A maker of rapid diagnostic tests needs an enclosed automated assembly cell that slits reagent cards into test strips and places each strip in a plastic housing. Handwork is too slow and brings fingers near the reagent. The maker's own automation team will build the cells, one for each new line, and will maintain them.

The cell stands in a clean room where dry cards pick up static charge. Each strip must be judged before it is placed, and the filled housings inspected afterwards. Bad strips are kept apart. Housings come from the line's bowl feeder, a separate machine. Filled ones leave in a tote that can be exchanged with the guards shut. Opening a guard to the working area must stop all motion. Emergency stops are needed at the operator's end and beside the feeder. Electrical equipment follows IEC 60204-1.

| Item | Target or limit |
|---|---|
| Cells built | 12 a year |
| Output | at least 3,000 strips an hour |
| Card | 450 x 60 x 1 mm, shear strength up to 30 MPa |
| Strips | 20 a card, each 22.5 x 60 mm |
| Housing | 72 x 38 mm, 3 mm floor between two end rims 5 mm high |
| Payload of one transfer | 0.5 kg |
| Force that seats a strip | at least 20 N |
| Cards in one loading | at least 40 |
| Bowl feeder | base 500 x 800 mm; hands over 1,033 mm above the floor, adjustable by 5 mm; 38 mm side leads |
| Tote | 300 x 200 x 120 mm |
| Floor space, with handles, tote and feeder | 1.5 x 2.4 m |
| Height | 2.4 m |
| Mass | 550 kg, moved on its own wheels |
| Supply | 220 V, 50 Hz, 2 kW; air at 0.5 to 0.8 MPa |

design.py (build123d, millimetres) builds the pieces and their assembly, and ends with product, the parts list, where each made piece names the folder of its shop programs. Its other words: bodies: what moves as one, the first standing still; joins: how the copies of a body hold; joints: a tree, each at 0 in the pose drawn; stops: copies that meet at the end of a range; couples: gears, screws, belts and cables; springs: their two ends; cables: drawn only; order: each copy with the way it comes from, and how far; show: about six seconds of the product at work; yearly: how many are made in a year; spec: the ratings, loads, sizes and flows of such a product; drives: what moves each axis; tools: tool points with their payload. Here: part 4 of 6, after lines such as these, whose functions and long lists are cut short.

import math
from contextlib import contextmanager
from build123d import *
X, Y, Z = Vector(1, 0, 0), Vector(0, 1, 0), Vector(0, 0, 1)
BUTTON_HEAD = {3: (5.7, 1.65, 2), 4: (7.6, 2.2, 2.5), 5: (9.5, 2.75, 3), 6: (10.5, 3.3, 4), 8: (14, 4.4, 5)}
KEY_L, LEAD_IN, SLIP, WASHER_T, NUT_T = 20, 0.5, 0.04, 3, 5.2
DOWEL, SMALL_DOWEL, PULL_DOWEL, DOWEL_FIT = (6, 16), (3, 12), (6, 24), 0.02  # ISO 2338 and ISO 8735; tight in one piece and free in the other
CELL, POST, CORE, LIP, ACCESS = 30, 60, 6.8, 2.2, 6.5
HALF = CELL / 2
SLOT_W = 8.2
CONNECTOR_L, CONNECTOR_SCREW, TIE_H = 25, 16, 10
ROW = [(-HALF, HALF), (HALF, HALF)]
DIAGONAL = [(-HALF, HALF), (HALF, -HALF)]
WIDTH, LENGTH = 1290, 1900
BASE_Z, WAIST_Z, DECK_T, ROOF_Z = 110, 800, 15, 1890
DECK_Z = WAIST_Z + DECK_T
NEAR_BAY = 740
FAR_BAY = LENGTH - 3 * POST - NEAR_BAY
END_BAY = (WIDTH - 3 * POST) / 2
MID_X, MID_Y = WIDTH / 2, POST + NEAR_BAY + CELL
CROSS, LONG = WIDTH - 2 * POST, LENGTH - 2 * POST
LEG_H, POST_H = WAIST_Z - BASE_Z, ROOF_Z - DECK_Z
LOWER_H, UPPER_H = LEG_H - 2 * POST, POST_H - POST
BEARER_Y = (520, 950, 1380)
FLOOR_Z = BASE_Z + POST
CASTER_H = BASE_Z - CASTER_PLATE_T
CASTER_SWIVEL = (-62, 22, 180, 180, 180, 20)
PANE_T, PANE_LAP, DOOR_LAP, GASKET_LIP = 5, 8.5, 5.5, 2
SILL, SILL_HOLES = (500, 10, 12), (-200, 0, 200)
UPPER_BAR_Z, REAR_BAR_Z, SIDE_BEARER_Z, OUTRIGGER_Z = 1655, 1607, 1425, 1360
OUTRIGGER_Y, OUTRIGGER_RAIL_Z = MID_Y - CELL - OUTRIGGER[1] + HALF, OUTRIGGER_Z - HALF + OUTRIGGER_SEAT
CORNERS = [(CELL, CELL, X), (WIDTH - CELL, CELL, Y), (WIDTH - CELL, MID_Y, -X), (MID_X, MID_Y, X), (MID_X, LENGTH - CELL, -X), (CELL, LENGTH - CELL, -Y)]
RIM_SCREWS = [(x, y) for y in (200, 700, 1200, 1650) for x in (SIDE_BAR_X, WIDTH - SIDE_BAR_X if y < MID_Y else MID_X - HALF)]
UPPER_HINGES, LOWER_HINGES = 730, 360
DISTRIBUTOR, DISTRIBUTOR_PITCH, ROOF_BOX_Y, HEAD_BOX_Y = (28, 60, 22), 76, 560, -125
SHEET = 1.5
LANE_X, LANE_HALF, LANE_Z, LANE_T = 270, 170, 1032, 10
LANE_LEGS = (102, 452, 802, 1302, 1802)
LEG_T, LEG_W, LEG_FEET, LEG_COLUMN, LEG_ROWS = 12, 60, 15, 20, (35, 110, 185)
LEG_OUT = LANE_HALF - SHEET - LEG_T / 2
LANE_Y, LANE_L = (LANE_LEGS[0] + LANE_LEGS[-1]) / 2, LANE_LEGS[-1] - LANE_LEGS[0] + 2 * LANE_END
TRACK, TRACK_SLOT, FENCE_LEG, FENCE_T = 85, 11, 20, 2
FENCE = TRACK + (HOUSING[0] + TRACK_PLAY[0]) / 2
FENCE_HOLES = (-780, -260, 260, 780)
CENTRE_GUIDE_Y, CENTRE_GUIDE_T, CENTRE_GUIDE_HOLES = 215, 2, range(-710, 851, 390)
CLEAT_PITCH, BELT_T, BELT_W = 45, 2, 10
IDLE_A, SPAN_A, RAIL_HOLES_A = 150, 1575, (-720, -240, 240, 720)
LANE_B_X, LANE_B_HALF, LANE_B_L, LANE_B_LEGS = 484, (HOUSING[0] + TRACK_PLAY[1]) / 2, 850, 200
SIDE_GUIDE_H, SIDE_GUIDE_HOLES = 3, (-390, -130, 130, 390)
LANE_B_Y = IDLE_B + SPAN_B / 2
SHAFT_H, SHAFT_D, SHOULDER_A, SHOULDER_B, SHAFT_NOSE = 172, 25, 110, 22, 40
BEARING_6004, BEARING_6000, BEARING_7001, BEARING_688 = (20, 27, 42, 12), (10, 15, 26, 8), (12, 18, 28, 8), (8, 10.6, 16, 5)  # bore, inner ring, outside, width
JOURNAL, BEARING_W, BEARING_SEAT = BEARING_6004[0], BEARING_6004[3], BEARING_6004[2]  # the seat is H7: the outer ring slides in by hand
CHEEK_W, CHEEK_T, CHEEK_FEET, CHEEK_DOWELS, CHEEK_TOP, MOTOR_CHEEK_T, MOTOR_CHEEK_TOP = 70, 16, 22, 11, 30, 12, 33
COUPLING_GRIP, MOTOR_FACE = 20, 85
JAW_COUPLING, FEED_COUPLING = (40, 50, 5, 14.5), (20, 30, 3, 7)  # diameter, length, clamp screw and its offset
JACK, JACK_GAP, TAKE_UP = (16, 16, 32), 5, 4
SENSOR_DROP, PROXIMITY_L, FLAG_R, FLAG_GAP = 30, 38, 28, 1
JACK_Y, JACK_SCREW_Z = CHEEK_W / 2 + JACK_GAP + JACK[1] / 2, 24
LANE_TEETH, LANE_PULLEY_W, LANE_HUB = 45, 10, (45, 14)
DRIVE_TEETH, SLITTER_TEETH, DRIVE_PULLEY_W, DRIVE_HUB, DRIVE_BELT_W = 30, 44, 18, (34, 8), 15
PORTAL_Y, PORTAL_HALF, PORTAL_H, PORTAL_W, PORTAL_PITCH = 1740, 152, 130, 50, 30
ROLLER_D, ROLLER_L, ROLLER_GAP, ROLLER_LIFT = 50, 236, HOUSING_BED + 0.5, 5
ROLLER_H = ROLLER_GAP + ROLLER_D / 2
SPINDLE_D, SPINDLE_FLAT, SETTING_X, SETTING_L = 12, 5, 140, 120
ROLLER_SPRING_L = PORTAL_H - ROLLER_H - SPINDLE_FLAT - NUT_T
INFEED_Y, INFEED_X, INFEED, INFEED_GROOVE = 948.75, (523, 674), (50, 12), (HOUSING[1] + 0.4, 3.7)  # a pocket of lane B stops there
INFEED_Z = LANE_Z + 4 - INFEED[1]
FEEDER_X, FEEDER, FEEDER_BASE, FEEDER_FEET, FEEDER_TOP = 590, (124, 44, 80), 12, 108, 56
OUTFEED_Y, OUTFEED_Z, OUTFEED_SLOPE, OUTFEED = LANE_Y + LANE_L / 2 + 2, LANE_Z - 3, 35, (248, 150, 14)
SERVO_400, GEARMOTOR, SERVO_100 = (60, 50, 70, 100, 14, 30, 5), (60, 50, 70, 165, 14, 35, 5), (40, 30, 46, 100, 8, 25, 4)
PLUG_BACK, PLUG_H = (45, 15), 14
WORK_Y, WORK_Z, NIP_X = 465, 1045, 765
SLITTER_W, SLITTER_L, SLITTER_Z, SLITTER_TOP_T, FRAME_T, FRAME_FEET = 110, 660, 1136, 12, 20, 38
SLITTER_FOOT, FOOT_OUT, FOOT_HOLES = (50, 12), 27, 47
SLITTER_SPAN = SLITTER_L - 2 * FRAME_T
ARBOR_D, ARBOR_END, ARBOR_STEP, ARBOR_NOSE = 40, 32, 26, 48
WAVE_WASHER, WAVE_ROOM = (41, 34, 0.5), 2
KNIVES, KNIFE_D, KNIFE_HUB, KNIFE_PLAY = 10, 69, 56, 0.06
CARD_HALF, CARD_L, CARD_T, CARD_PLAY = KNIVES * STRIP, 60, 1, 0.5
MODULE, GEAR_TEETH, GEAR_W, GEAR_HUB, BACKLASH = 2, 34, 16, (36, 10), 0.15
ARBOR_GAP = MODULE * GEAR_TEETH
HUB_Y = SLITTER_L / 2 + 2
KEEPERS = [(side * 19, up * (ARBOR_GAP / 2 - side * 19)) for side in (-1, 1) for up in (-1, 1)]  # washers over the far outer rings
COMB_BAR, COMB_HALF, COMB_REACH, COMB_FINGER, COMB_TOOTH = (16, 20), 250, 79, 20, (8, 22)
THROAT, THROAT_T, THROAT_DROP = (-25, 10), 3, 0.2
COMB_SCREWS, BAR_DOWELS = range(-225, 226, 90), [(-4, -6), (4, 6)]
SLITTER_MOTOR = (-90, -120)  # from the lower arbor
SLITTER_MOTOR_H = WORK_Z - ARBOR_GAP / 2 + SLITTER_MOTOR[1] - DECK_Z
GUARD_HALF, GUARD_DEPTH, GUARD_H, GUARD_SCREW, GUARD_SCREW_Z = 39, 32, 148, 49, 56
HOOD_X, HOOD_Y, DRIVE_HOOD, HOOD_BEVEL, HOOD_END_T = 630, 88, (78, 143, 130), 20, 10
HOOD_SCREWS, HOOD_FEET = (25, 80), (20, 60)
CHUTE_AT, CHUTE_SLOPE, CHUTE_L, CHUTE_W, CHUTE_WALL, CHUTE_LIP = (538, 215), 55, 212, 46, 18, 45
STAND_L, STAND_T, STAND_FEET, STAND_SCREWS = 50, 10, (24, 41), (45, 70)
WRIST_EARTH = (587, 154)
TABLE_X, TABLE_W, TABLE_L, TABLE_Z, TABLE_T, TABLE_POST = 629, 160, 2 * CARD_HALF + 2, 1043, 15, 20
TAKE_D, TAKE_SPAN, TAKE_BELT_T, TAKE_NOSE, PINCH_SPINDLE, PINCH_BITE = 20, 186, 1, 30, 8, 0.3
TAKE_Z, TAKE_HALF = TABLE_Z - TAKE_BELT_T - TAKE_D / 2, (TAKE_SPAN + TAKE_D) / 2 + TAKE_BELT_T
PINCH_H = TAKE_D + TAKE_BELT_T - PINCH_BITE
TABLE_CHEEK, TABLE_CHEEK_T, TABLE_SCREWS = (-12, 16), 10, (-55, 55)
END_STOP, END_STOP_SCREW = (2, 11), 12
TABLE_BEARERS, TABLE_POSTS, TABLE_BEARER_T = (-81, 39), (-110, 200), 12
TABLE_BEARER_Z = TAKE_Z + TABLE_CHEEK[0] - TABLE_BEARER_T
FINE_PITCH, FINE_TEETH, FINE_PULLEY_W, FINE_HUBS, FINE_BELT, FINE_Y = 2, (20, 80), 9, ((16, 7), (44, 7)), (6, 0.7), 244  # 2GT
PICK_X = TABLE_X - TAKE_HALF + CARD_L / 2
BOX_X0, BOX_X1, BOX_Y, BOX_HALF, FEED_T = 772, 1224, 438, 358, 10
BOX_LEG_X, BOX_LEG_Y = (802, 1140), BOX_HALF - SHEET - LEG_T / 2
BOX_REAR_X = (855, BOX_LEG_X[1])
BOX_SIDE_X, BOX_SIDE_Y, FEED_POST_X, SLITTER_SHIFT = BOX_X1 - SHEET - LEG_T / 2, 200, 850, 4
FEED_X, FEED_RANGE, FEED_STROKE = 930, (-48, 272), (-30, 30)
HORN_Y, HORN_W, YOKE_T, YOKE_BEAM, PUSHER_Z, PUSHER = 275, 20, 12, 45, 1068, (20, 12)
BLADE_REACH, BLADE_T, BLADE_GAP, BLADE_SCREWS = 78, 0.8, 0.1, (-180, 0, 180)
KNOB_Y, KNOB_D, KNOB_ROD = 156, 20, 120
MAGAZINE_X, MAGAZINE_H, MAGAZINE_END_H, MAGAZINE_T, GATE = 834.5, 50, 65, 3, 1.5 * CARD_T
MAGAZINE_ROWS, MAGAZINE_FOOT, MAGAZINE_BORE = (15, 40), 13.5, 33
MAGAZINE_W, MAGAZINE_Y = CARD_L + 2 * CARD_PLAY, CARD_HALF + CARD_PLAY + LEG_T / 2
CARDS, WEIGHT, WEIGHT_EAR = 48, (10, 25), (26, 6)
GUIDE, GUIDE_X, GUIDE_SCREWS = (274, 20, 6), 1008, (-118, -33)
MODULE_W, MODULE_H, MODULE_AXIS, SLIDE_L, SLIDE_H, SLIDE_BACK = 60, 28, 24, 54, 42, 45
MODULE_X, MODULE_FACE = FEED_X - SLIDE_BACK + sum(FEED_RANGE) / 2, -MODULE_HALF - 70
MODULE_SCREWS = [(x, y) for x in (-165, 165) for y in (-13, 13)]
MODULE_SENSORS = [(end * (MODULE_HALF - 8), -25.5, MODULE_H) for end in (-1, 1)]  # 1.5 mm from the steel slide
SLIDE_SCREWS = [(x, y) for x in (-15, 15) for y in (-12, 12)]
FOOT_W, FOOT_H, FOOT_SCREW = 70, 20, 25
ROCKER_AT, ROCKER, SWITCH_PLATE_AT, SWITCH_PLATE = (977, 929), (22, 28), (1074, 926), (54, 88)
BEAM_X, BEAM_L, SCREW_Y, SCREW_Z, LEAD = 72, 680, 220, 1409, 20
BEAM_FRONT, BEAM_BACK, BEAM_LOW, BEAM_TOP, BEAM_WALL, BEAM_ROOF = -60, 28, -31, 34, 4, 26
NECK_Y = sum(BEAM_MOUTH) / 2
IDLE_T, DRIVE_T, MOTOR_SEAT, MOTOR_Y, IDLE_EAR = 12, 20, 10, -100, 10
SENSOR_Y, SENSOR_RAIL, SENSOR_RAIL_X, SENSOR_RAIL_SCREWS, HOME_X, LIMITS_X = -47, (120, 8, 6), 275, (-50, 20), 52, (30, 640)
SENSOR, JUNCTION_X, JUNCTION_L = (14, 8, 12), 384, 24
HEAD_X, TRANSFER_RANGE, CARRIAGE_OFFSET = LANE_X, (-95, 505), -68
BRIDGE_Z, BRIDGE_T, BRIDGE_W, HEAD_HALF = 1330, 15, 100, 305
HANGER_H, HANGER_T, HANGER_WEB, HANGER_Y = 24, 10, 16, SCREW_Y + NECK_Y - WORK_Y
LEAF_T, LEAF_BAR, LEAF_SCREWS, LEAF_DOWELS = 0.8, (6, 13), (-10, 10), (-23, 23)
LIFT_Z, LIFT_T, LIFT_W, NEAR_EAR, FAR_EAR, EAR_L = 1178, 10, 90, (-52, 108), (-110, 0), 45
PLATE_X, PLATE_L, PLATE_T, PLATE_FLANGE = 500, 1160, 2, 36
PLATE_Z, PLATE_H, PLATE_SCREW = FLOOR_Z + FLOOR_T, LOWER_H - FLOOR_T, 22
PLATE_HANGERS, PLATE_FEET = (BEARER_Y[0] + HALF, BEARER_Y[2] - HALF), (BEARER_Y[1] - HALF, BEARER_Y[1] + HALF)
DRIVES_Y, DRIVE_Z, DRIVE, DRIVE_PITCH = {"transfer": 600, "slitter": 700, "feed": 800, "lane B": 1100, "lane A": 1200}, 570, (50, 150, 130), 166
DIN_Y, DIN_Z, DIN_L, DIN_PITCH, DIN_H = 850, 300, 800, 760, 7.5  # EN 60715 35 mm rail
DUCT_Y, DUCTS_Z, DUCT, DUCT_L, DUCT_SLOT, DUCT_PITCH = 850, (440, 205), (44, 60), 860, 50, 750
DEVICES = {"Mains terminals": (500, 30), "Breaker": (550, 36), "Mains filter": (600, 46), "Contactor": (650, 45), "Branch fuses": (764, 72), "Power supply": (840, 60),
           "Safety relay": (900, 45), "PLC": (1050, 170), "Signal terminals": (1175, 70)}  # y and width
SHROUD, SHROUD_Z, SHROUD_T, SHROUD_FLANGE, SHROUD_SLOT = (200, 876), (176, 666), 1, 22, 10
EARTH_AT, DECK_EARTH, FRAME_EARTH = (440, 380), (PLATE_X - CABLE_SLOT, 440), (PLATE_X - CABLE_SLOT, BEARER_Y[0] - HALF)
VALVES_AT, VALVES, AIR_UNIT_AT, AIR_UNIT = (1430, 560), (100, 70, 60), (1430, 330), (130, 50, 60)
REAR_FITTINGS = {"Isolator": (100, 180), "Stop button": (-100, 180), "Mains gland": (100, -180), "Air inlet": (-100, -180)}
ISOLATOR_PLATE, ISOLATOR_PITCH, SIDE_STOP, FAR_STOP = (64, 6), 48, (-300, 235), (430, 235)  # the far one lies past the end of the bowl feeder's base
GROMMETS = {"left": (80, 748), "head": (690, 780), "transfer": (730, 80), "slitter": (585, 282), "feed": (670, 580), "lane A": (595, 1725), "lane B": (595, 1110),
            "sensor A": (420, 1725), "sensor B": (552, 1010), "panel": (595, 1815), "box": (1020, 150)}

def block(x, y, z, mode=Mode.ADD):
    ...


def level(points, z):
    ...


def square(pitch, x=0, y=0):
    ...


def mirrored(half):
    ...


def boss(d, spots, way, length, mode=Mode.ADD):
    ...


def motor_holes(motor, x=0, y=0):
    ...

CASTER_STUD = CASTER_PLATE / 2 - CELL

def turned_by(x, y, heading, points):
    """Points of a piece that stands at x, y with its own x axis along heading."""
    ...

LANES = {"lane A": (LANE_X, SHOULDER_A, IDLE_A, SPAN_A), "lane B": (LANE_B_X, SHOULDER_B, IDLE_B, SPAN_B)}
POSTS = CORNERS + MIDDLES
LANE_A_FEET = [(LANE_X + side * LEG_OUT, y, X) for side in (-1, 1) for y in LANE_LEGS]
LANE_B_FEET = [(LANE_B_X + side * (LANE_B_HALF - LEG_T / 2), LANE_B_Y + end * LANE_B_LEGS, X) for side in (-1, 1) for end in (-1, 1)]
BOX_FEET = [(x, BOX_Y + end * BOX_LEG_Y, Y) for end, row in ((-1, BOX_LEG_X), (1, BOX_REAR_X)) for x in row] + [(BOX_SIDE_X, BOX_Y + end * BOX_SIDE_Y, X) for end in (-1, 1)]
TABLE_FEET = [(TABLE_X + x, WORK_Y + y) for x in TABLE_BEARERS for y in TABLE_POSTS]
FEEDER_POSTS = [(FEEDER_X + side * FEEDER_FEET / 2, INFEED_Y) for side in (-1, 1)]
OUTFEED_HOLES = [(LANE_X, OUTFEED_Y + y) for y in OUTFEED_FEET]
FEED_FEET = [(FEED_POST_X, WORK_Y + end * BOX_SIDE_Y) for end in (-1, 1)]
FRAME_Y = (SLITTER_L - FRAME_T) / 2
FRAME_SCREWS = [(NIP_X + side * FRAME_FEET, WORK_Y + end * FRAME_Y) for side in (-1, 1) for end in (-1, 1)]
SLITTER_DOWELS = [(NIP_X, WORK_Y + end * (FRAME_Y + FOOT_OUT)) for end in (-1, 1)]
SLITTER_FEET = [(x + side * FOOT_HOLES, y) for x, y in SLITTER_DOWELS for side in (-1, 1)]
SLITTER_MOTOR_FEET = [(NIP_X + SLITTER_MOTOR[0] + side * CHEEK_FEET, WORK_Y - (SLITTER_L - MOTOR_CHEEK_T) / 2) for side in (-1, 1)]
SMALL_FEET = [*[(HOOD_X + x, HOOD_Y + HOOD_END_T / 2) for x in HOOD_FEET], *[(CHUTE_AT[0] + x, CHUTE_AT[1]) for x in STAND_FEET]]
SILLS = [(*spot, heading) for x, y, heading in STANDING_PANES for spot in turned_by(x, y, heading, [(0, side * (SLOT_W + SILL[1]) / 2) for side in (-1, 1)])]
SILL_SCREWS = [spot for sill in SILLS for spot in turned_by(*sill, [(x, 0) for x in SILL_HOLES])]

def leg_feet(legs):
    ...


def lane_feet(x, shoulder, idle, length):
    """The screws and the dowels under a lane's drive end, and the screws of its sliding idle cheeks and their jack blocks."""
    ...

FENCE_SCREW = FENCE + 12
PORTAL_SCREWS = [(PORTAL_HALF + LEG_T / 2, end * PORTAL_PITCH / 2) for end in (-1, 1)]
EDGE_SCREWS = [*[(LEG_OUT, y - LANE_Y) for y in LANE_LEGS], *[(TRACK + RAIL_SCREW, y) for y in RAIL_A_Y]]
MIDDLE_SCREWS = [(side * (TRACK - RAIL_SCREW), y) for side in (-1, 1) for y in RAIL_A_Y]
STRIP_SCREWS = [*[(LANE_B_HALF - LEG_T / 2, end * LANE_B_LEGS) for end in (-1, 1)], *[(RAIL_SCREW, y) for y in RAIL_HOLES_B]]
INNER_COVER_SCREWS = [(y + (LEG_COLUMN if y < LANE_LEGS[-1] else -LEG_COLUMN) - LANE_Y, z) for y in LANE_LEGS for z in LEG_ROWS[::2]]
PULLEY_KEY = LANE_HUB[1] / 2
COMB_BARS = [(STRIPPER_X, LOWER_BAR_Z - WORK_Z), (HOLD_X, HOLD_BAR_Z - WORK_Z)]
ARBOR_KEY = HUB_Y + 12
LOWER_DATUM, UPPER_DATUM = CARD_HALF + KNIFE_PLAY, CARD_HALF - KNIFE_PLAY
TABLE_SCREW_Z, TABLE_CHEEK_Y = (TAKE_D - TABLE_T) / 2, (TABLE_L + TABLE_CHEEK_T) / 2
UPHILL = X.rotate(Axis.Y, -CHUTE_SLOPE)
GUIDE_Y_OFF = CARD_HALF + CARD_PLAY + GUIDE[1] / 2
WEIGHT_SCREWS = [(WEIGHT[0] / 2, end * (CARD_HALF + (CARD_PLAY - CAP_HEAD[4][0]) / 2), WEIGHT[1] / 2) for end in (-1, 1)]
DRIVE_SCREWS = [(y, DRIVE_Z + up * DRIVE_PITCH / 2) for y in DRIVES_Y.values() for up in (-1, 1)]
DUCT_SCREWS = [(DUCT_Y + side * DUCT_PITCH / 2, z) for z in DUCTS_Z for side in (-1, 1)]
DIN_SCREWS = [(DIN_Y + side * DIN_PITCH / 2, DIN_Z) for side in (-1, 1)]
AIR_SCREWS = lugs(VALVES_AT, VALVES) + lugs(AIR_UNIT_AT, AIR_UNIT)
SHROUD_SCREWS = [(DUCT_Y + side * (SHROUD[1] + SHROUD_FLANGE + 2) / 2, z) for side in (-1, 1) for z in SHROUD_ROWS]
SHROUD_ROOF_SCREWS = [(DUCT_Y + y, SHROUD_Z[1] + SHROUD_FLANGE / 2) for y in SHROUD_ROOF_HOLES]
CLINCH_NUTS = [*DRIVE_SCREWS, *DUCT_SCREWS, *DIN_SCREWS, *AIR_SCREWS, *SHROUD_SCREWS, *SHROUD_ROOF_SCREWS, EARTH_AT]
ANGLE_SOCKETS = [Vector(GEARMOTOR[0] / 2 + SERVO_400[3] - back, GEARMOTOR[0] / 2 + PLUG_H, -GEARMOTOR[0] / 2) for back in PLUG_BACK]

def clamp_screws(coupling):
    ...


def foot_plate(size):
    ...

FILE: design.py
def make_valve_bank():
    with BuildPart() as part:
        block(*VALVES[:2], (0, 25))
        with Locations(*[(x, 0, 0) for x in (-36, -12, 12, 36)]):
            block(19, VALVES[1], (25, VALVES[2]))
        foot_plate(VALVES)
    return part.part


def make_air_preparation_unit():
    """Lockable valve, water trap, coalescing filter, regulator with gauge, and dump valve."""
    with BuildPart() as part:
        block(*AIR_UNIT[:2], (0, AIR_UNIT[2]))
        boss(36, [(x, 0, 32) for x in (-42, 0)], -Y, 110)
        boss(30, [(42, 0, 32)], Y, 70)
        boss(40, [(42, 0, AIR_UNIT[2])], Z, 18)
        foot_plate(AIR_UNIT)
    return part.part


# ---------------------------------------------------------------- Places, in the order of assembly

# Set screws, jack screws and all screws of moving bodies go in with thread locker
places, bodies, order = {}, {"frame": []}, []
joins, joints, stops, couples, drives, springs = [], [], [], [], [], []
open_groups, group_names, motor_sockets, lane_sensors = [order], [], {}, []


def place(name, at, z=Z, x=None, body="frame"):
    """Gives the piece one more copy, with its own z and x axes along z and x, and returns the copy's name."""
    across = x if x is not None else X if abs(z.X) < 0.5 else Y
    places.setdefault(name, []).append(Plane(Vector(at), across, z).location)
    copy = f"{name}-{len(places[name])}"
    bodies.setdefault(body, []).append(copy)
    return copy


def step(copies, way, **more):
    """The way is the move that takes the copies out of their place; a bare direction stands for 40 mm."""
    move = {} if way is None else {"from": way.normalized(), "travel": round(way.length) if way.length > 2 else 40}
    open_groups[-1].append({"put": list(copies), **move, **more})
    return copies


def fit(name, at, way=Z, z=Z, x=None, body="frame", **more):
    return step([place(name, at, z, x, body)], way, **more)[0]


@contextmanager
def group(name, way, **more):
    group_names.append(name)
    name, steps = f"{name} {group_names.count(name)}", []
    open_groups.append(steps)
    yield
    open_groups.pop()
    open_groups[-1].append({"group": name, "steps": steps})
    step([f"@{name}"], way, **more)


def screws(kind, m, length, spots, out, body="frame", sunk=0):
    return step([place(f"{kind} screw M{m}x{length}", spot, out, body=body) for spot in spots], out * (length + sunk + 5))


def shifted(at, spots):
    return [Vector(at) + Vector(spot) for spot in spots]


def hammer_nuts(m, spots, out, along):
    for spot in spots:
        fit(f"Hammer nut M{m}", spot, out * 12, out, along, turn={"at": spot, "axis": out, "angle": 90})


def under_deck(spots, m=6):
    screws("Cap", m, 25, level(spots, WAIST_Z), -Z)


def dowels(name, spots, out, host, body="frame"):
    """Pressed into the host; the spots are their inner ends."""
    joins.extend([pin, host, "press"] for pin in step([place(name, spot, out, body=body) for spot in spots], out * 30))


def dowel_pair(dowel, spots, out, host):
    """On the host's face: a round dowel, and a diamond pin whose lands stand across the line between the two."""
    first, second = map(Vector, spots)
    names = ("Dowel", "Diamond pin") if dowel == DOWEL else ("Small dowel", "Small diamond pin")
    pins = [place(name, spot, out, (second - first).normalized()) for name, spot in zip(names, (first - out * (dowel[1] / 2), second))]
    joins.extend([pin, host, "press"] for pin in step(pins, out * 30))


def bolts(spots, out, grip):
    """Through a panel, with flange nuts behind it."""
    screws("Button", 5, 16, spots, out)
    step([place("Flange nut", spot - out * grip, -out) for spot in spots], out * -15)


def washered(spots):
    """Screws from under the deck through its oversize holes."""
    step([place("Washer", spot, -Z) for spot in level(spots, WAIST_Z)], -Z)
    screws("Cap", 6, 30, level(spots, WAIST_Z - WASHER_T), -Z)


def hinge(name, at, axis, on="frame", **more):
    joints.append({"name": name, "type": "hinge", "on": on, "moves": name, "at": at, "axis": axis, **more})


def slide(name, on, moves, at, axis, ends, meeting, **more):
    joints.append({"name": name, "type": "slide", "on": on, "moves": moves, "at": at, "axis": axis, "range": ends, **more})
    stops.extend({"joint": name, "at": end, "between": pair} for end, pair in zip(ends, meeting))


def rail(name, start, along, length, row, way=Z * POST_H, cores=ROW, ends=2, covered=(None, None)):
    """A profile with its end screws, whose heads slide along its neighbours' slots and are tightened through their key holes.

    Where another rail would cover those holes, covered names that end and the side on which it has an inner connector instead.
    """
    start, across = Vector(start), row.cross(along)
    with group(name.lower(), way):
        copy = fit(name, start, Z, along, across)
        for end, out in [(start, -along), (start + along * length, along)][:ends]:
            if covered[0] is not None and out == covered[0]:
                corner = end + covered[1] * HALF - Z * CELL
                fit("Inner connector", corner, out, Z, -out)
                screws("Set", 6, 8, [corner - out * CONNECTOR_SCREW + Z], -Z)
                screws("Set", 6, 8, [corner - Z * CONNECTOR_SCREW + out], -out)
            else:
                screws("Button", 8, 20, [end + out * LIP + across * a + row * b for a, b in cores], out)
    return copy


def glaze(name, gasket, at, out, across, way=Z * POST_H):
    """A pane against the outer side of its slots, and the gasket that fills them behind it."""
    inner = Vector(at) + out * (SLOT_W / 2 - PANE_T)
    copy = fit(name, inner, way, out, across)
    fit(gasket, inner - out * (SLOT_W - PANE_T), way, out, across)
    return copy


def snap_in(name, host, at, out, across):
    copy = fit(name, at, out * 50, out, across)
    joins.append([copy, host, "snap"])
    return copy


def nut_in(name, at, out, across, wall):
    fit(name, at, out * 50, out, across)
    fit("Gland nut" if name == "Mains gland" else "Ring nut", at - out * wall, out * -45, -out, across)


LOWER_MID, UPPER_MID = FLOOR_Z + LOWER_H / 2, DECK_Z + UPPER_H / 2
END_BAYS, RIGHT_WALLS = (POST, MID_X + CELL), (WIDTH - CELL, MID_X)
SIDE_BAYS = (("Near", POST, NEAR_BAY), ("Far", MID_Y + CELL, FAR_BAY))
SIDE_DOORS = [(bay, (0, edge), toward, -X) for bay, y, wide in SIDE_BAYS for edge, toward in ((y, Y), (y + wide, -Y))]
WING_STOP = Vector(WIDTH - HALF + SLOT_W / 2, POST + NEAR_BAY / 2 + SIDE_STOP[0], LOWER_MID + SIDE_STOP[1])
FEEDER_STOP = Vector(MID_X + HALF + SLOT_W / 2, MID_Y + CELL + FAR_BAY / 2 + FAR_STOP[0], LOWER_MID + FAR_STOP[1])
END_DOORS = [("End", (POST, 0), X, -Y), ("End", (WIDTH - POST, 0), -X, -Y), ("End", (WIDTH - POST, MID_Y + CELL), -X, Y)]


def hinge_nuts(doors, middle, hinges):
    for up in (-1, 1):
        step([place("Double slot nut", Vector(*edge, middle + up * hinges / 2) - toward * HALF, out, Z) for _, edge, toward, out in doors], Z * POST_H)


def on_plate(y, z, out=0):
    return Vector(PLATE_X - out, y, z)


def rear_fitting(name, inside):
    x, z = REAR_FITTINGS[name]
    return Vector(POST + END_BAY / 2 - x, LENGTH - HALF + SLOT_W / 2 - inside, LOWER_MID + z)


def build_backplate():
    def mount(name, y, z):
        return fit(name, on_plate(y, z), -X, -X, -Y)

    with group("backplate", Y * LENGTH):
        plate = fit("Backplate", (PLATE_X, LENGTH / 2, PLATE_Z))
        joins.extend([nut, plate, "press"] for nut in step([place("Clinch nut", on_plate(y, z, -PLATE_T), X) for y, z in CLINCH_NUTS], X))
        for axis, y in DRIVES_Y.items():
            mount("Small servo drive" if axis == "feed" else "Servo drive", y, DRIVE_Z)
        for z in DUCTS_Z:
            mount("Wiring duct", DUCT_Y, z)
        mount("Valve bank", *VALVES_AT)
        mount("Air preparation unit", *AIR_UNIT_AT)
        screws("Button", 4, 8, [on_plate(y, z, 2) for y, z in DRIVE_SCREWS + DUCT_SCREWS + AIR_SCREWS], -X)
        din = mount("DIN rail", DIN_Y, DIN_Z)
        screws("Button", 4, 8, [*[on_plate(y, z, 1) for y, z in DIN_SCREWS], on_plate(*EARTH_AT)], -X)
        for name, (y, _) in DEVICES.items():
            for k in range(2 if name == "Contactor" else 1):
                snap_in(name, din, on_plate(y + k * DUCT_SLOT, DIN_Z), -X, -Y)
        fit("Mains roof", on_plate(DUCT_Y, 0), -X)
        screws("Button", 4, 8, [on_plate(y, z, SHROUD_T) for y, z in SHROUD_ROOF_SCREWS], -X)


def cover_mains():
    fit("Mains cover", on_plate(DUCT_Y, 0), None, path=[X * -SHROUD[0], Y * (FAR_BAY / 2), X * -PLATE_X])
    screws("Button", 4, 8, [on_plate(y, z, SHROUD_T) for y, z in SHROUD_SCREWS], -X)


def build_cabinet():
    base, waist = BASE_Z + CELL, WAIST_Z - CELL
    for (x, y, heading), swivel in zip(CORNERS, CASTER_SWIVEL):
        with group("leg", Z):
            fit("Corner leg", (x, y, BASE_Z), x=heading)
            fit("Caster plate", (x, y, CASTER_H), -Z, x=heading)
            screws("Countersunk", 8, 30, level(turned_by(x, y, heading, DIAGONAL), CASTER_H), -Z)
            under = turned_by(x, y, heading, [(CASTER_STUD, CASTER_STUD)])[0]
            step([place(f"Caster {part}", under, Z, X.rotate(Axis.Z, swivel)) for part in ("body", "wheel", "foot")], -Z)
    wing, nook = WIDTH - CELL, MID_Y + CELL
    with group("long frame", Z * WAIST_Z):
        rail("Base side rail", (CELL, POST, base), Y, LONG, Z)
        rail("Near rail", (wing, POST, base), Y, NEAR_BAY, Z)
        rail("Far base rail", (MID_X, nook, base), Y, FAR_BAY, Z)
        rail("End rail", (POST, BEARER_Y[1], base), X, END_BAY, Z, Y * LENGTH)
        rail("Side upright", (CELL, MID_Y, FLOOR_Z), Z, LOWER_H, -X, Y * -LENGTH)
        hinge_nuts(SIDE_DOORS[1:3], LOWER_MID, LOWER_HINGES)
        feet, hangers = ([(PLATE_X + PLATE_SCREW, y) for y in row] for row in (PLATE_FEET, PLATE_HANGERS))
        hammer_nuts(6, level(RIM_SCREWS, FLOOR_Z), Z, Y)
        hammer_nuts(6, level(feet, FLOOR_Z), Z, X)
        fit("Cabinet floor", (0, 0, FLOOR_Z), Z * LEG_H)
        screws("Button", 6, 10, level(RIM_SCREWS, PLATE_Z), Z)
        for (bay, y, wide), x in zip(SIDE_BAYS, RIGHT_WALLS):
            glaze(f"{bay} side panel", f"{bay} panel gasket", (x + HALF, y + wide / 2, LOWER_MID), X, Y)
        for stop in (WING_STOP, FEEDER_STOP):
            nut_in("Stop button", stop, X, Y, PANE_T)
        with group("waist frame", Y * -LENGTH):
            rail("Waist side rail", (CELL, POST, waist), Y, LONG, Z)
            rail("Near waist rail", (wing, POST, waist), Y, NEAR_BAY, Z)
            rail("Far waist rail", (MID_X, nook, waist), Y, FAR_BAY, Z)
            rail("Bearer", (POST, BEARER_Y[0], waist), X, CROSS, Z, Y * -NEAR_BAY)
            for y in BEARER_Y[1:]:
                rail("End rail", (POST, y, waist), X, END_BAY, Z, Y * LENGTH)
        hammer_nuts(6, level(hangers, WAIST_Z - POST), -Z, X)
        build_backplate()
        screws("Button", 6, 10, level(hangers, WAIST_Z - POST - PLATE_T), -Z)
        screws("Button", 6, 12, level(feet, PLATE_Z + PLATE_T), Z)
    hinge_nuts(SIDE_DOORS[::3], LOWER_MID, LOWER_HINGES)
    with group("end frame", Z * WAIST_Z):
        rail("Base end rail", (POST, CELL, base), X, CROSS, Z)
        rail("End upright", (MID_X, CELL, FLOOR_Z), Z, LEG_H - POST, X, X * MID_X, ends=1)
    for x, rear, inward in zip(END_BAYS, (LENGTH - CELL, MID_Y), (X, -X)):
        rail("End rail", (x, rear, base), X, END_BAY, Z)
        for y, out in ((CELL, -Y), (rear, Y)):
            middle, service = Vector(x + END_BAY / 2, y, LOWER_MID) + out * HALF, y > MID_Y
            glaze("Service panel" if service else "End panel", "End panel gasket", middle, out, Z.cross(out))
            rail("End rail", (x, y, waist), X, END_BAY, Z, covered=(inward if y == CELL else None, Y))
            for name, (a, b) in REAR_FITTINGS.items() if service else ():
                nut_in(name, middle + Vector(-a, SLOT_W / 2, b), Y, -X, PANE_T)
    bolts(shifted(rear_fitting("Isolator", -ISOLATOR_PLATE[1]), [(x, 0, z) for x, z in square(ISOLATOR_PITCH)]), Y, ISOLATOR_PLATE[1] + PANE_T)
    earth = Vector(*FRAME_EARTH, WAIST_Z - POST)
    hammer_nuts(6, [earth], -Z, X)
    fit("Washer", earth, -Z, -Z)
    screws("Button", 6, 10, [earth - Z * WASHER_T], -Z)


def build_deck():
    """It is fitted out on trestles, and then lifted onto the cabinet."""
    hammer_nuts(6, level(RIM_SCREWS, WAIST_Z), Z, Y)
    with group("deck", Z):
        deck = fit("Deck", (0, 0, WAIST_Z))
        step([place("Sill bar", (x, y, DECK_Z), Z, heading) for x, y, heading in SILLS], Z)
        screws("Countersunk", 4, 20, level(SILL_SCREWS, DECK_Z + SILL[2]), Z)
        kinds = ("Left corner", "Right corner", "Right corner", "Centre", "End", "Left corner", "End", "Side")
        step([place(f"{kind} post", (x, y, DECK_Z), Z, heading) for kind, (x, y, heading) in zip(kinds, POSTS)], Z)
        screws("Countersunk", 8, 30, level([spot for post in POSTS for spot in turned_by(*post, DIAGONAL)], WAIST_Z), -Z)
        for spot in GROMMETS.values():
            snap_in("Grommet", deck, (*spot, DECK_Z), Z, X)
        build_main_lane()
        build_reject_lane()
        build_feed_axis()
        build_slitter()
        build_feed_box()
        build_magazine()
        fit("Washer", (*WRIST_EARTH, DECK_Z))
        screws("Cap", 6, 16, [(*WRIST_EARTH, DECK_Z + WASHER_T)], Z)
        screws("Button", 5, 12, [(*DECK_EARTH, WAIST_Z)], -Z)
    screws("Countersunk", 6, 22, level(RIM_SCREWS, DECK_Z), Z)
    hinge_nuts(SIDE_DOORS + END_DOORS, UPPER_MID, UPPER_HINGES)


def bearing(size, at, way, on, body):
    """Pressed onto the shaft that is named, or else slid on."""
    inner, _ = step([place(f"Bearing {size} inner ring", at, way, body=body), place(f"Bearing {size} outer ring", at, way)], way * 60)
    if on:
        joins.append([inner, on, "press"])


def key(name, at, along, radial, on, body):
    joins.append([fit(name, at, radial, along, radial, body), on, "press"])  # tight in its P9 seat, and drawn line to line


def set_screw(at, out, bore, body, size=(4, 6)):
    screws("Set", *size, [at + out * (bore / 2 + size[1])], out, body)


def hub(name, at, way, along, radial, bore, screw_at, body, size=(4, 6)):
    """A pulley, gear or collar with its set screw."""
    copy = fit(name, at, way, along, radial, body)
    set_screw(at + along * screw_at, along.cross(radial), bore, body, size)
    return copy


def belt_drive(name, way, *pulleys):
    """The motor's pulley and the driven one slide onto their shafts together, with the belt between their flanges."""
    (_, first, *_, follower), (_, second, *_, leader) = pulleys
    with group("belt drive", way):
        wheels = step([place(pulley, at, along, radial, body) for pulley, at, along, radial, _, body in pulleys], way)
        belt = fit(name, first, None, way, (second - first).normalized(), in_place="wound")  # endless, and laid round the loose pulleys
    for _, at, along, radial, bore, body in pulleys:
        set_screw(at + along * ((DRIVE_PULLEY_W + DRIVE_HUB[1]) / 2), along.cross(radial), bore, body)
    couples.append({"follows": follower, "drive": leader, "between": wheels, "belt": belt})


def clamp_coupling(name, size, at, way, radial, body):
    with group("coupling", way):
        copy = fit(name, at, X, X, radial, body)
        screws("Cap", size[2], 2 * size[2] + 2, [at + radial * a + X.cross(radial) * b + X * c for a, b, c in clamp_screws(size)], X.cross(radial), body)
    return copy


def motor(name, size, axis, at, along, sockets, body):
    plugs = ANGLE_SOCKETS if name == "Angle gearmotor" else [(0, size[0] / 2 + PLUG_H, back - size[3]) for back in PLUG_BACK]
    motor_sockets[axis] = [at + sockets.cross(along) * a + sockets * b + along * c for a, b, c in plugs], sockets
    return step([place(f"{name} case", at, along, sockets.cross(along)), place(f"{name} shaft", at, along, sockets.cross(along), body)], -along)


def gearmotor(name, cheek, at, along, sockets, joint, body, speed):
    across = along.cross(Z)
    fit(cheek, at, -along, -along, across)
    case, output = motor(name, GEARMOTOR, joint, at, along, sockets, body)
    screws("Cap", 5, 20, [at + along * MOTOR_CHEEK_T + across * a + Z * b for a, b in motor_holes(GEARMOTOR)], along)
    drives.append({"joint": joint, "by": [case, output], "rated": 11, "peak": 22, "speed": speed})
    return output


def build_lane_drive(lane, size, tracks, axis, unit):
    x, shoulder, idle, length = LANES[lane]
    wheels, (driven, pins, sliding, jacks) = [], lane_feet(*LANES[lane])
    for pair in zip(pins[::2], pins[1::2]):
        dowel_pair(DOWEL, level(pair, DECK_Z), Z, "Deck-1")
    for body, kind, y in ((lane, "drive", idle + length), (f"{lane} idler", "idle", idle)):
        centre = Vector(x, y, DECK_Z + SHAFT_H)
        with group(f"{kind} end", Z * POST_H):
            axle = fit(f"{size} {kind} shaft", centre, Z, X, Y, body)
            for track in tracks:
                out = X if track >= 0 else -X
                key("Pulley key", centre + X * track + out * PULLEY_KEY, X, Y, axle, body)
                wheels.append(hub("Lane pulley", centre + X * track, out * 80, out, Y, SHAFT_D, (LANE_PULLEY_W + LANE_HUB[1]) / 2, body))
            face = centre + X * (tracks[-1] + LANE_PULLEY_W / 2)
            if kind == "drive":
                screws("Button", 4, 8, [face - Y * FLAG_R], X, body)  # the home sensor's flag
            for out in (-X, X):
                bearing(6004, centre + out * shoulder, out, axle, body)
                fit("Bearing cheek", centre + out * shoulder, out * 45, -out, out.cross(Z))
            if kind == "drive":
                sensor = face + Vector(BUTTON_HEAD[4][1] + FLAG_GAP, 0, -SENSOR_DROP)
                fit("Lane home sensor", sensor, X, X)
                fit("Sensor nut", centre + Vector(shoulder + CHEEK_T, 0, -SENSOR_DROP), X, X)
                lane_sensors.append(sensor + X * PROXIMITY_L)
                coupling = clamp_coupling("Jaw coupling", JAW_COUPLING, centre + X * (shoulder + SHAFT_NOSE - COUPLING_GRIP), X, Y, body)
                with group("gearmotor", X):
                    output = gearmotor(unit, "Lane motor cheek", centre + X * (shoulder + MOTOR_FACE), -X, -Z, lane, lane, 480)
                joins.extend([[coupling, axle, "clamp"], [coupling, output, "clamp"]])
        hinge(body, centre, axis)
    step([place("Jack block", spot) for spot in level(jacks, DECK_Z)], Z)
    under_deck(driven + jacks)
    step([place("Nut M6", (c, y + JACK[1] / 2, DECK_Z + JACK_SCREW_Z), Y) for c, y in jacks], Y)
    screws("Cap", 6, 30, [(c, idle + CHEEK_W / 2 + 30, DECK_Z + JACK_SCREW_Z) for c, _ in jacks], Y)
    washered(sliding)
    belts = [place(f"{size} cleated belt", (x + track, idle + length / 2, DECK_Z + SHAFT_H), X * side, Y * side) for track in tracks for side in [math.copysign(1, track)]]
    couples.append({"follows": f"{lane} idler", "drive": lane, "between": [wheels[len(tracks)], wheels[0]], "belt": belts[0]})
    return belts


def stand_legs(feet):
    step([place("Lane leg", (x, y, DECK_Z)) for x, y, _ in feet], Z)
    under_deck(leg_feet(feet))


def thread_belts(belts):
    for belt in belts:
        step([belt], None, in_place="threaded")  # open-ended, and spliced round the pulleys


def build_closing_station(portal):
    centre, carrier = portal + Z * ROLLER_H, "roller carrier"
    flats = [centre + out * SETTING_X + Z * SPINDLE_FLAT for out in (-X, X)]
    with group("closing station", Z):
        spindle, _ = step([place("Roller spindle", centre, X, body=carrier), place("Roller shell", centre, X, body="closing roller")], Z)
        uprights = [fit("Portal upright", portal + out * (PORTAL_HALF + LEG_T / 2), out) for out in (-X, X)]
        step([place("Nut M6", flat, body=carrier) for flat in flats], Z)
        for low in shifted(Z * NUT_T, flats):
            springs.append({"copy": fit("Roller spring", low), "from": ["frame", low + Z * ROLLER_SPRING_L], "to": [carrier, low]})
        bar = fit("Portal bar", portal + Z * PORTAL_H)
        screws("Countersunk", 5, 20, shifted(portal, level(mirrored(PORTAL_SCREWS), PORTAL_H + LEG_T)), Z)
        setting = screws("Cap", 6, SETTING_L, [(flat.X, flat.Y, portal.Z + PORTAL_H + LEG_T) for flat in flats], Z, carrier)
    slide(carrier, "frame", carrier, centre + X * (PORTAL_HALF + LEG_T / 2), Z, (0, ROLLER_LIFT), [[setting[0], bar], [spindle, uprights[1]]])
    hinge("closing roller", centre, X, on=carrier)


HOUSING_SENSOR, FEEDER_AT = Vector(LANE_X + LEG_OUT, INFEED_Y, LANE_Z), Vector(FEEDER_X, INFEED_Y, INFEED_Z - FEEDER[2])


def build_main_lane():
    belts = build_lane_drive("lane A", "Long", (-TRACK, TRACK), -X, "Gearmotor")
    stand_legs(LANE_A_FEET)
    left, right = LANE_X - LANE_HALF, LANE_X + LANE_HALF
    fit("Inner lane cover", (right - SHEET, LANE_Y, DECK_Z), Z * POST_H, X)
    fit("Lane end cover", (LANE_X, LANE_LEGS[-1], DECK_Z), Z * POST_H, x=-X)
    top, portal = Vector(LANE_X, LANE_Y, LANE_Z - LANE_T), Vector(LANE_X, PORTAL_Y, LANE_Z)
    with group("lane top", Z):
        step([place("Long belt rail", (LANE_X + side * TRACK, IDLE_A + SPAN_A / 2, top.Z)) for side in (-1, 1)], Z)
        step([place(f"{which} lane plate", top) for which in ("Left", "Middle", "Right")], Z)
        screws("Countersunk", 4, 20, shifted(top, level(mirrored(EDGE_SCREWS[len(LANE_LEGS):]) + MIDDLE_SCREWS, LANE_T)), Z)
        step([place("Fence", top + out * FENCE + Z * LANE_T, Z, out) for out in (-X, X)], Z)
        screws("Button", 4, 10, shifted(top, level(mirrored([(FENCE_SCREW, y) for y in FENCE_HOLES]), LANE_T + FENCE_T)), Z)
        fit("Centre guide", top + Z * LANE_T)
        screws("Countersunk", 3, 8, shifted(top, [(0, y, LANE_T + CENTRE_GUIDE_T) for y in CENTRE_GUIDE_HOLES]), Z)
        build_closing_station(portal)
        screws("Cap", 5, 20, shifted(portal, level(mirrored(PORTAL_SCREWS), -LANE_T)), -Z)
    screws("Countersunk", 4, 20, [(x, y, LANE_Z) for x, y, _ in LANE_A_FEET], Z)
    thread_belts(belts)
    step([place(f"{size} lane cover", (left, y, DECK_Z), X) for size, y in zip(("Short", "Short", "Long", "Long"), LANE_LEGS)], None, path=[X * -15, Z * 1200])
    ends = [(y + end * LEG_COLUMN, DECK_Z + z) for end, y in ((-1, LANE_LEGS[0]), (1, LANE_LEGS[-1])) for z in LEG_ROWS[::2]]
    fit("Lane end cover", (LANE_X, LANE_LEGS[0], DECK_Z), -Y)
    columns = [y for a, b in zip(LANE_LEGS, LANE_LEGS[1:]) for y in (a + LEG_COLUMN, b - LEG_COLUMN)]
    screws("Button", 4, 8, [(left, y, z) for y, z in ends] + [(left, y, DECK_Z + z) for y in columns for z in LEG_ROWS], -X)
    screws("Button", 4, 8, [(right, y, z) for y, z in ends] + [(right, LANE_Y + y, DECK_Z + z) for y, z in INNER_COVER_SCREWS], X)
    fit("Outfeed stand", (LANE_X, OUTFEED_Y, OUTFEED_Z))
    screws("Countersunk", 5, 25, level(OUTFEED_HOLES, WAIST_Z), -Z)
    fit("Housing sensor", HOUSING_SENSOR, Z, -Z)
    screws("Cap", 3, 18, [HOUSING_SENSOR + Z * SENSOR[2]], Z)


def build_reject_lane():
    belts = build_lane_drive("lane B", "Short", (0,), X, "Angle gearmotor")
    stand_legs(LANE_B_FEET)
    top = Vector(LANE_B_X, LANE_B_Y, LANE_Z - LANE_T)
    with group("reject lane top", Z):
        fit("Short belt rail", top)
        step([place("Reject lane strip", top, Z, out) for out in (-X, X)], Z)
        screws("Countersunk", 4, 20, shifted(top, level(mirrored(STRIP_SCREWS[2:]), LANE_T)), Z)
        for name, out in (("Side guide", -X), ("Infeed guide", X)):
            middle = top + out * (LANE_B_HALF + SHEET / 2)
            fit(name, middle - X * (SHEET / 2), out, X)
            screws("Button", 3, 8, shifted(middle + out * (SHEET / 2), [(0, y, LANE_T / 2) for y in SIDE_GUIDE_HOLES]), out)
    screws("Countersunk", 4, 20, [(x, y, LANE_Z) for x, y, _ in LANE_B_FEET], Z)
    thread_belts(belts)
    step([place("Feeder post", spot) for spot in level(FEEDER_POSTS, DECK_Z)], Z)
    screws("Countersunk", 6, 25, level(FEEDER_POSTS, WAIST_Z), -Z)
    fit("Linear feeder", FEEDER_AT)
    screws("Cap", 6, 25, level(FEEDER_POSTS, FEEDER_AT.Z + FEEDER_BASE), Z)


BED = Vector(TABLE_X, WORK_Y, TAKE_Z)
TAIL_ROLLER, DRIVE_ROLLER = (BED + out * (TAKE_SPAN / 2) for out in (-X, X))


def build_take_away():
    """The belt runs a fifth faster than the knives, and its pinch roller grips each strip before they let go. Returns its pulley."""
    step([place("Table post", spot) for spot in level(TABLE_FEET, DECK_Z)], Z)
    under_deck(TABLE_FEET)
    step([place("Table bearer", (TABLE_X + x, WORK_Y, TABLE_BEARER_Z)) for x in TABLE_BEARERS], Z)
    screws("Countersunk", 6, 25, level(TABLE_FEET, TABLE_BEARER_Z + TABLE_BEARER_T), Z)
    pinch, stop, rollers = DRIVE_ROLLER + Z * PINCH_H, BED - X * TAKE_HALF, []
    with group("take-away", Z):
        fit("Receiving table", BED)
        for name, centre in (("Tail roller", TAIL_ROLLER), ("Drive roller", DRIVE_ROLLER)):
            rollers.append(fit(name, centre, Z, Y, body=name.lower()))
            for out in (-Y, Y):
                bearing(688, centre + out * (TABLE_L / 2), out, rollers[-1], name.lower())
            hinge(name.lower(), centre, -Y)
        belt = fit("Take-away belt", TAIL_ROLLER, Y * -SLITTER_SPAN, Y)  # stretched by 1.6%, and drawn flat over the crowns
        step([place("Pinch spindle", pinch, Y), place("Pinch roller", pinch, Y, body="pinch roller")], Z)
        for name, out in (("Near", -Y), ("Far", Y)):
            face = out * (TABLE_L / 2 + TABLE_CHEEK_T)
            fit(f"{name} table cheek", BED + out * (TABLE_L / 2), out, -out, out.cross(Z))
            screws("Countersunk", 5, 20, shifted(BED + face, [(x, 0, TABLE_SCREW_Z) for x in TABLE_SCREWS]), out)
            screws("Cap", 4, 16, [pinch + face], out)
        fit("End stop", stop, -X)
        screws("Button", 3, 8, shifted(stop, [(-END_STOP[0], end * TABLE_CHEEK_Y, END_STOP_SCREW) for end in (-1, 1)]), -X)
        pulley = hub("Roller pulley", DRIVE_ROLLER + Y * FINE_Y, Y, Y, -X, BEARING_688[0] - SLIP, (FINE_PULLEY_W + FINE_HUBS[0][1]) / 2, "drive roller", (4, 4))
    screws("Cap", 4, 40, shifted(BED, [(x, end * TABLE_CHEEK_Y, TABLE_CHEEK[1]) for x in TABLE_BEARERS for end in (-1, 1)]), Z)
    hinge("pinch roller", pinch, Y)
    couples.append({"follows": "tail roller", "drive": "drive roller", "between": rollers, "belt": belt})
    return pulley


def build_arbor(name, body, centre, stack, radial, datum):
    """Returns the lower one's pulley for the take-away."""
    first, pulley = centre + stack * (KNIFE_PLAY - CARD_HALF), None
    with group("arbor", Z):
        axle = fit(f"{name} arbor", centre, Z, Y, radial, body)
        key("Arbor key", centre, Y, radial, axle, body)
        for spot in sorted((first + stack * (k * CLEAT_PITCH) for k in range(KNIVES)), key=lambda p: -p.Y):
            fit("Slitting ring", spot, Y * -SLITTER_SPAN, stack, radial, body)
        fit("Arbor nut", centre + Y * (datum - 2 * CARD_HALF), Y * -150, -Y, radial, body)
        if name == "Lower":
            pulley = hub("Take-away pulley", centre + Y * FINE_Y, Y * 130, Y, radial, ARBOR_END, (FINE_PULLEY_W + FINE_HUBS[1][1]) / 2, body)
        for out in (-Y, Y):
            bearing(6004, centre + out * (SLITTER_SPAN / 2), out, axle, body)
        fit("Bearing spacer", centre + Y * (SLITTER_SPAN / 2 + BEARING_W), Y, Y, body=body)
        for out in (Y, -Y) if pulley else (Y,):
            key("Hub key", centre + out * ARBOR_KEY, Y, radial, axle, body)
    hinge(body, centre, -Y)
    return pulley

def build_slitter():
    nip = Vector(NIP_X, WORK_Y, WORK_Z)
    pulley_y = -(HUB_Y + DRIVE_HUB[1] + DRIVE_PULLEY_W / 2)
    axis = Vector(NIP_X + SLITTER_MOTOR[0], WORK_Y, DECK_Z + SLITTER_MOTOR_H)
    arbors = [("Lower", "slitter", nip - Z * (ARBOR_GAP / 2), Y, Z, LOWER_DATUM),
              ("Upper", "upper arbor", nip + Z * (ARBOR_GAP / 2), -Y, Z.rotate(Axis.Y, 180 / GEAR_TEETH), UPPER_DATUM)]
    lower, upper = shifted(nip, [(x, 0, z) for x, z in COMB_BARS])

    def doweled_bar(name, at):
        bar = fit(name, at)
        for out in (-Y, Y):
            dowel_pair(SMALL_DOWEL, shifted(at + out * (SLITTER_SPAN / 2), [(x, 0, z) for x, z in BAR_DOWELS]), out, bar)

    with group("slitter drive", Z):
        gearmotor("Gearmotor", "Slitter motor cheek", axis + Y * (MOTOR_CHEEK_T - SLITTER_L / 2), -Y, -X, "slitter", "slitter motor", 360)
    roller_pulley = build_take_away()
    with group("slitter", None, path=[X * SLITTER_SHIFT, Z * POST_H]):
        arbor_pulley, _ = [build_arbor(*one) for one in arbors]
        with group("stripper", X * 100):
            doweled_bar("Stripper bar", lower)
            fit("Stripper comb", lower + Z * (COMB_BAR[1] / 2))
            fit("Throat plate", lower + Z * (COMB_BAR[1] / 2 + SHEET))
            screws("Countersunk", 4, 12, shifted(lower, [(0, y, COMB_BAR[1] / 2 + SHEET + THROAT_T) for y in COMB_SCREWS]), Z)
        with group("hold-down", X * -120):
            doweled_bar("Hold down bar", upper)
            fit("Hold down comb", upper - Z * (COMB_BAR[1] / 2), -Z)
            screws("Button", 3, 8, shifted(upper, [(0, y, -COMB_BAR[1] / 2 - SHEET) for y in COMB_SCREWS]), -Z)
        step([place("Wave washer", centre - Y * (SLITTER_SPAN / 2 + BEARING_W + WAVE_ROOM), Y) for _, _, centre, *_ in arbors], -Y)
        for name, out in (("Near", -Y), ("Far", Y)):
            fit(f"{name} slitter frame", nip + out * (SLITTER_SPAN / 2), out * 55, -out, out.cross(Z))
            screws("Cap", 5, 25, [bar + out * (SLITTER_L / 2 - 7) for bar in (lower, upper)], out)
            fit("Slitter foot", Vector(NIP_X, WORK_Y, DECK_Z) + out * FRAME_Y, -Z, x=out.cross(Z))
        screws("Countersunk", 6, 25, level(FRAME_SCREWS, DECK_Z), -Z)
        for keeper in shifted(nip, [(x, SLITTER_SPAN / 2, z) for x, z in KEEPERS]):
            way_out = [Y * -17, X * math.copysign(8, keeper.X - NIP_X), Z * math.copysign(60, keeper.Z - WORK_Z)]
            fit("Washer", keeper, None, -Y, path=way_out)
            fit("Button screw M6x12", keeper - Y * WASHER_T, None, -Y, path=way_out)
        gears = [hub("Gear", centre + Y * HUB_Y, Y, Y, radial, JOURNAL - SLIP, GEAR_W + GEAR_HUB[1] / 2, body) for _, body, centre, _, radial, _ in arbors]
        couples.append({"follows": "upper arbor", "drive": "slitter", "ratio": -1, "between": gears[::-1]})
        fit("Gear guard", nip + Y * (SLITTER_L / 2), Y)
        screws("Button", 4, 8, shifted(nip, [(side * GUARD_SCREW, SLITTER_L / 2 + SHEET, GUARD_SCREW_Z) for side in (-1, 1)]), Y)
    dowels("Pull dowel", level(SLITTER_DOWELS, DECK_Z - PULL_DOWEL[1] / 2), Z, "Deck-1")
    screws("Cap", 6, 25, level(SLITTER_FEET, DECK_Z + SLITTER_FOOT[1]), Z)
    belt = fit("Roller belt", DRIVE_ROLLER + Y * FINE_Y, None, Y, (arbors[0][2] - DRIVE_ROLLER).normalized(), in_place="wound")  # endless, and hung on the arbor before its frame
    couples.insert(0, {"follows": "drive roller", "drive": "slitter", "between": [roller_pulley, arbor_pulley], "belt": belt})
    washered(SLITTER_MOTOR_FEET)
    belt_drive("Slitter belt", -Y, ("Gearmotor pulley", axis + Y * pulley_y, Y, Z, GEARMOTOR[4], "slitter motor"),
               ("Arbor pulley", arbors[0][2] + Y * pulley_y, Y, Z, JOURNAL - SLIP, "slitter"))
    hinge("slitter motor", axis + Y * pulley_y, -Y)
    hood, foot = Vector(HOOD_X, HOOD_Y, DECK_Z), Vector(*CHUTE_AT, DECK_Z)
    with group("hood", None, path=[X * -100, Z * 20, Y * -240]):
        fit("Hood end", hood)
        fit("Drive hood", hood, -X)
        screws("Button", 4, 8, shifted(hood, [(0, HOOD_END_T / 2, z) for z in HOOD_SCREWS]), -X)
    with group("chute", None, path=[Y * -20, Z * 250]):
        out = UPHILL.cross(Y)
        fit("Chute stand", foot)
        fit("Chute", foot, out, out, UPHILL)
        screws("Button", 4, 8, [foot + UPHILL * s + out * SHEET for s in STAND_SCREWS], out)
    under_deck(SMALL_FEET, 5)


FEED_SENSORS = shifted((MODULE_X, WORK_Y, DECK_Z), MODULE_SENSORS)


def build_feed_axis():
    centre, carriage = Vector(MODULE_X, WORK_Y, DECK_Z), Vector(FEED_X - SLIDE_BACK, WORK_Y, DECK_Z)
    flange, foot = centre + Vector(MODULE_FACE, 0, MODULE_AXIS), carriage + Z * SLIDE_H
    with group("feed module", Z):
        base, screw, nut = step([place("Feed module rail", centre), place("Feed module screw", centre, body="feed screw"), place("Feed module slide", carriage, body="pusher")], Z)
        coupling = clamp_coupling("Feed coupling", FEED_COUPLING, flange + X * 13, X * -50, Y, "feed screw")
        case, rotor = motor("Feed servo", SERVO_100, "feed", flange, X, Z, "feed screw")
        screws("Cap", 4, 16, shifted(flange, [(-7, y, z) for y, z in motor_holes(SERVO_100)]), -X)
    joins.extend([[coupling, screw, "clamp"], [coupling, rotor, "clamp"]])
    screws("Cap", 5, 16, shifted(centre, level(MODULE_SCREWS, 5.5)), Z)
    step([place("Limit sensor", spot, -Z) for spot in FEED_SENSORS], Z)
    screws("Button", 3, 16, shifted(Z * SENSOR[2], FEED_SENSORS), Z)
    fit("Yoke foot", foot, body="pusher")
    screws("Cap", 5, 20, shifted(foot, level(SLIDE_SCREWS, FOOT_H - 6)), Z, "pusher")
    fit("Feed yoke", foot + X * SLIDE_BACK, body="pusher")
    screws("Cap", 6, 25, shifted(foot, [(SLIDE_BACK + YOKE_T / 2, end * FOOT_SCREW, FOOT_H / 2) for end in (-1, 1)]), X, "pusher")
    slide("feed", "frame", "pusher", carriage + Z * MODULE_AXIS, X, FEED_RANGE, [[nut, base]] * 2)
    hinge("feed screw", flange, X)
    couples.append({"follows": "feed screw", "drive": "feed", "ratio": -36, "between": [screw, nut], "unit": True})
    drives.append({"joint": "feed", "by": [case, rotor], "rated": 180, "peak": 180, "speed": 100})  # limited in the drive: the servo's own peak, 540, would bend the ram


def build_feed_box():
    step([place("Box leg", (x, y, DECK_Z), Z, heading) for x, y, heading in BOX_FEET] + [place("Feed post", spot) for spot in level(FEED_FEET, DECK_Z)], Z)
    under_deck(leg_feet(BOX_FEET) + FEED_FEET)
    front, rear = BOX_Y - BOX_HALF, BOX_Y + BOX_HALF
    panel = fit("Box front cover", (BOX_LEG_X[0], front + SHEET, DECK_Z), -Y, -Y)
    fit("Box rear cover", (BOX_REAR_X[0], rear, DECK_Z), Y, -Y)
    fit("Box side cover", (BOX_LEG_X[1], BOX_Y, DECK_Z), Z * POST_H)
    for y, out, (first, last) in ((front, -Y, BOX_LEG_X), (rear, Y, BOX_REAR_X)):
        columns = (first + LEG_COLUMN, last - LEG_COLUMN, last + LEG_COLUMN)
        screws("Button", 4, 8, [(x, y, DECK_Z + z) for x in columns for z in LEG_ROWS], out)
    for name, (x, z) in (("Rocker switch", ROCKER_AT), ("Switch plate", SWITCH_PLATE_AT)):
        snap_in(name, panel, (x, front, z), -Y, X)
    fit("Feed table", (NIP_X, WORK_Y, WORK_Z - FEED_T), Z * POST_H)
    screws("Countersunk", 4, 20, [(x, y, WORK_Z) for x, y, _ in BOX_FEET], Z)
    screws("Countersunk", 6, 25, level(FEED_FEET, WORK_Z), Z)
    guides = [Vector(GUIDE_X, WORK_Y + end * GUIDE_Y_OFF, WORK_Z) for end in (-1, 1)]
    step([place("Card guide", guide) for guide in guides], Z)
    step([place("Thumb screw", guide + Vector(x, 0, GUIDE[2])) for guide in guides for x in GUIDE_SCREWS], Z)
    bar = Vector(FEED_X, WORK_Y, PUSHER_Z)
    with group("pusher", Z):
        fit("Pusher bar", bar, body="pusher")
        fit("Card ram", bar - X * (PUSHER[0] / 2), -X, body="pusher")
        screws("Button", 4, 8, shifted(bar, [(-PUSHER[0] / 2 - BLADE_T, y, PUSHER[1] / 2) for y in BLADE_SCREWS]), -X, "pusher")
        fit("Knob rod", bar + Vector(0, KNOB_Y, KNOB_ROD + 1), body="pusher")  # a jammed ram is drawn back by it
        fit("Nut M6", bar + Vector(0, KNOB_Y, PUSHER[1]), Z * KNOB_ROD, body="pusher")
        fit("Ball knob", bar + Vector(0, KNOB_Y, KNOB_ROD + 2), body="pusher")
    screws("Countersunk", 6, 25, shifted(bar, [(0, end * HORN_Y, PUSHER[1]) for end in (-1, 1)]), Z, "pusher")


def build_magazine():
    middle, half = Vector(MAGAZINE_X, WORK_Y, WORK_Z), MAGAZINE_W / 2
    ends = [middle + out * MAGAZINE_Y for out in (-Y, Y)]
    with group("magazine", Z * 100):
        cheeks = step([place("Magazine end", end) for end in ends], Z)
        for out in (-X, X):
            fit("Magazine wall", middle + out * half, out, Z, out)
            screws("Button", 4, 10, [end + out * (half + MAGAZINE_T) + Z * z for end in ends for z in MAGAZINE_ROWS], out)
    screws("Cap", 4, 40, shifted((MAGAZINE_FOOT, 0, MAGAZINE_END_H - MAGAZINE_BORE), ends), Z, sunk=MAGAZINE_BORE)
    with group("weight", Z * 100):
        weight = fit("Card weight", middle + Z * GATE, body="card weight")
        screws("Cap", 4, 8, shifted(middle + Z * GATE, WEIGHT_SCREWS), X, "card weight")
    slide("card weight", "frame", "card weight", ends[0] + Z * (WEIGHT[1] / 2), Z, (0, CARDS * CARD_T - GATE), [[weight, cheeks[0]]], lifts_off=True)
    fit("Slitter top", (NIP_X, WORK_Y, SLITTER_Z - SLITTER_TOP_T))
    screws("Countersunk", 6, 25, level(FRAME_SCREWS, SLITTER_Z), Z)


BEAM, CARRIAGE = Vector(BEAM_X, SCREW_Y, SCREW_Z), Vector(HEAD_X + CARRIAGE_OFFSET, SCREW_Y, SCREW_Z)
BRIDGE, LIFT = Vector(HEAD_X, WORK_Y, BRIDGE_Z), Vector(HEAD_X, WORK_Y, LIFT_Z)
JUNCTION, HEAD_BOX = BEAM + Vector(JUNCTION_X, SENSOR_Y, BEAM_LOW), BRIDGE + Y * HEAD_BOX_Y
TRANSFER_MOTOR, STRIP_CAMERA = BEAM + Vector(BEAM_L + MOTOR_SEAT, MOTOR_Y, 0), Vector(PICK_X, OUTRIGGER_Y, OUTRIGGER_Z + HALF)
SENSORS = shifted(BEAM, [*[(x, SENSOR_Y, BEAM_LOW) for x in LIMITS_X], (SENSOR_RAIL_X + HOME_X, SENSOR_Y, BEAM_LOW - SENSOR_RAIL[2])])


def on_leaf(x, z, depth=0):
    return Vector(CARRIAGE.X + x, SCREW_Y + NECK_Y - HANGER_WEB / 2 + depth, z)


def clamp_leaf(z, host):
    dowels("Dowel", [on_leaf(x, z, DOWEL[1] - LEAF_BAR[0]) for x in LEAF_DOWELS], -Y, host, "carriage")
    fit("Leaf clamp", on_leaf(0, z, -LEAF_T), -Y, body="carriage")
    screws("Cap", 6, 20, [on_leaf(x, z, -LEAF_T - LEAF_BAR[0]) for x in LEAF_SCREWS], -Y, "carriage")
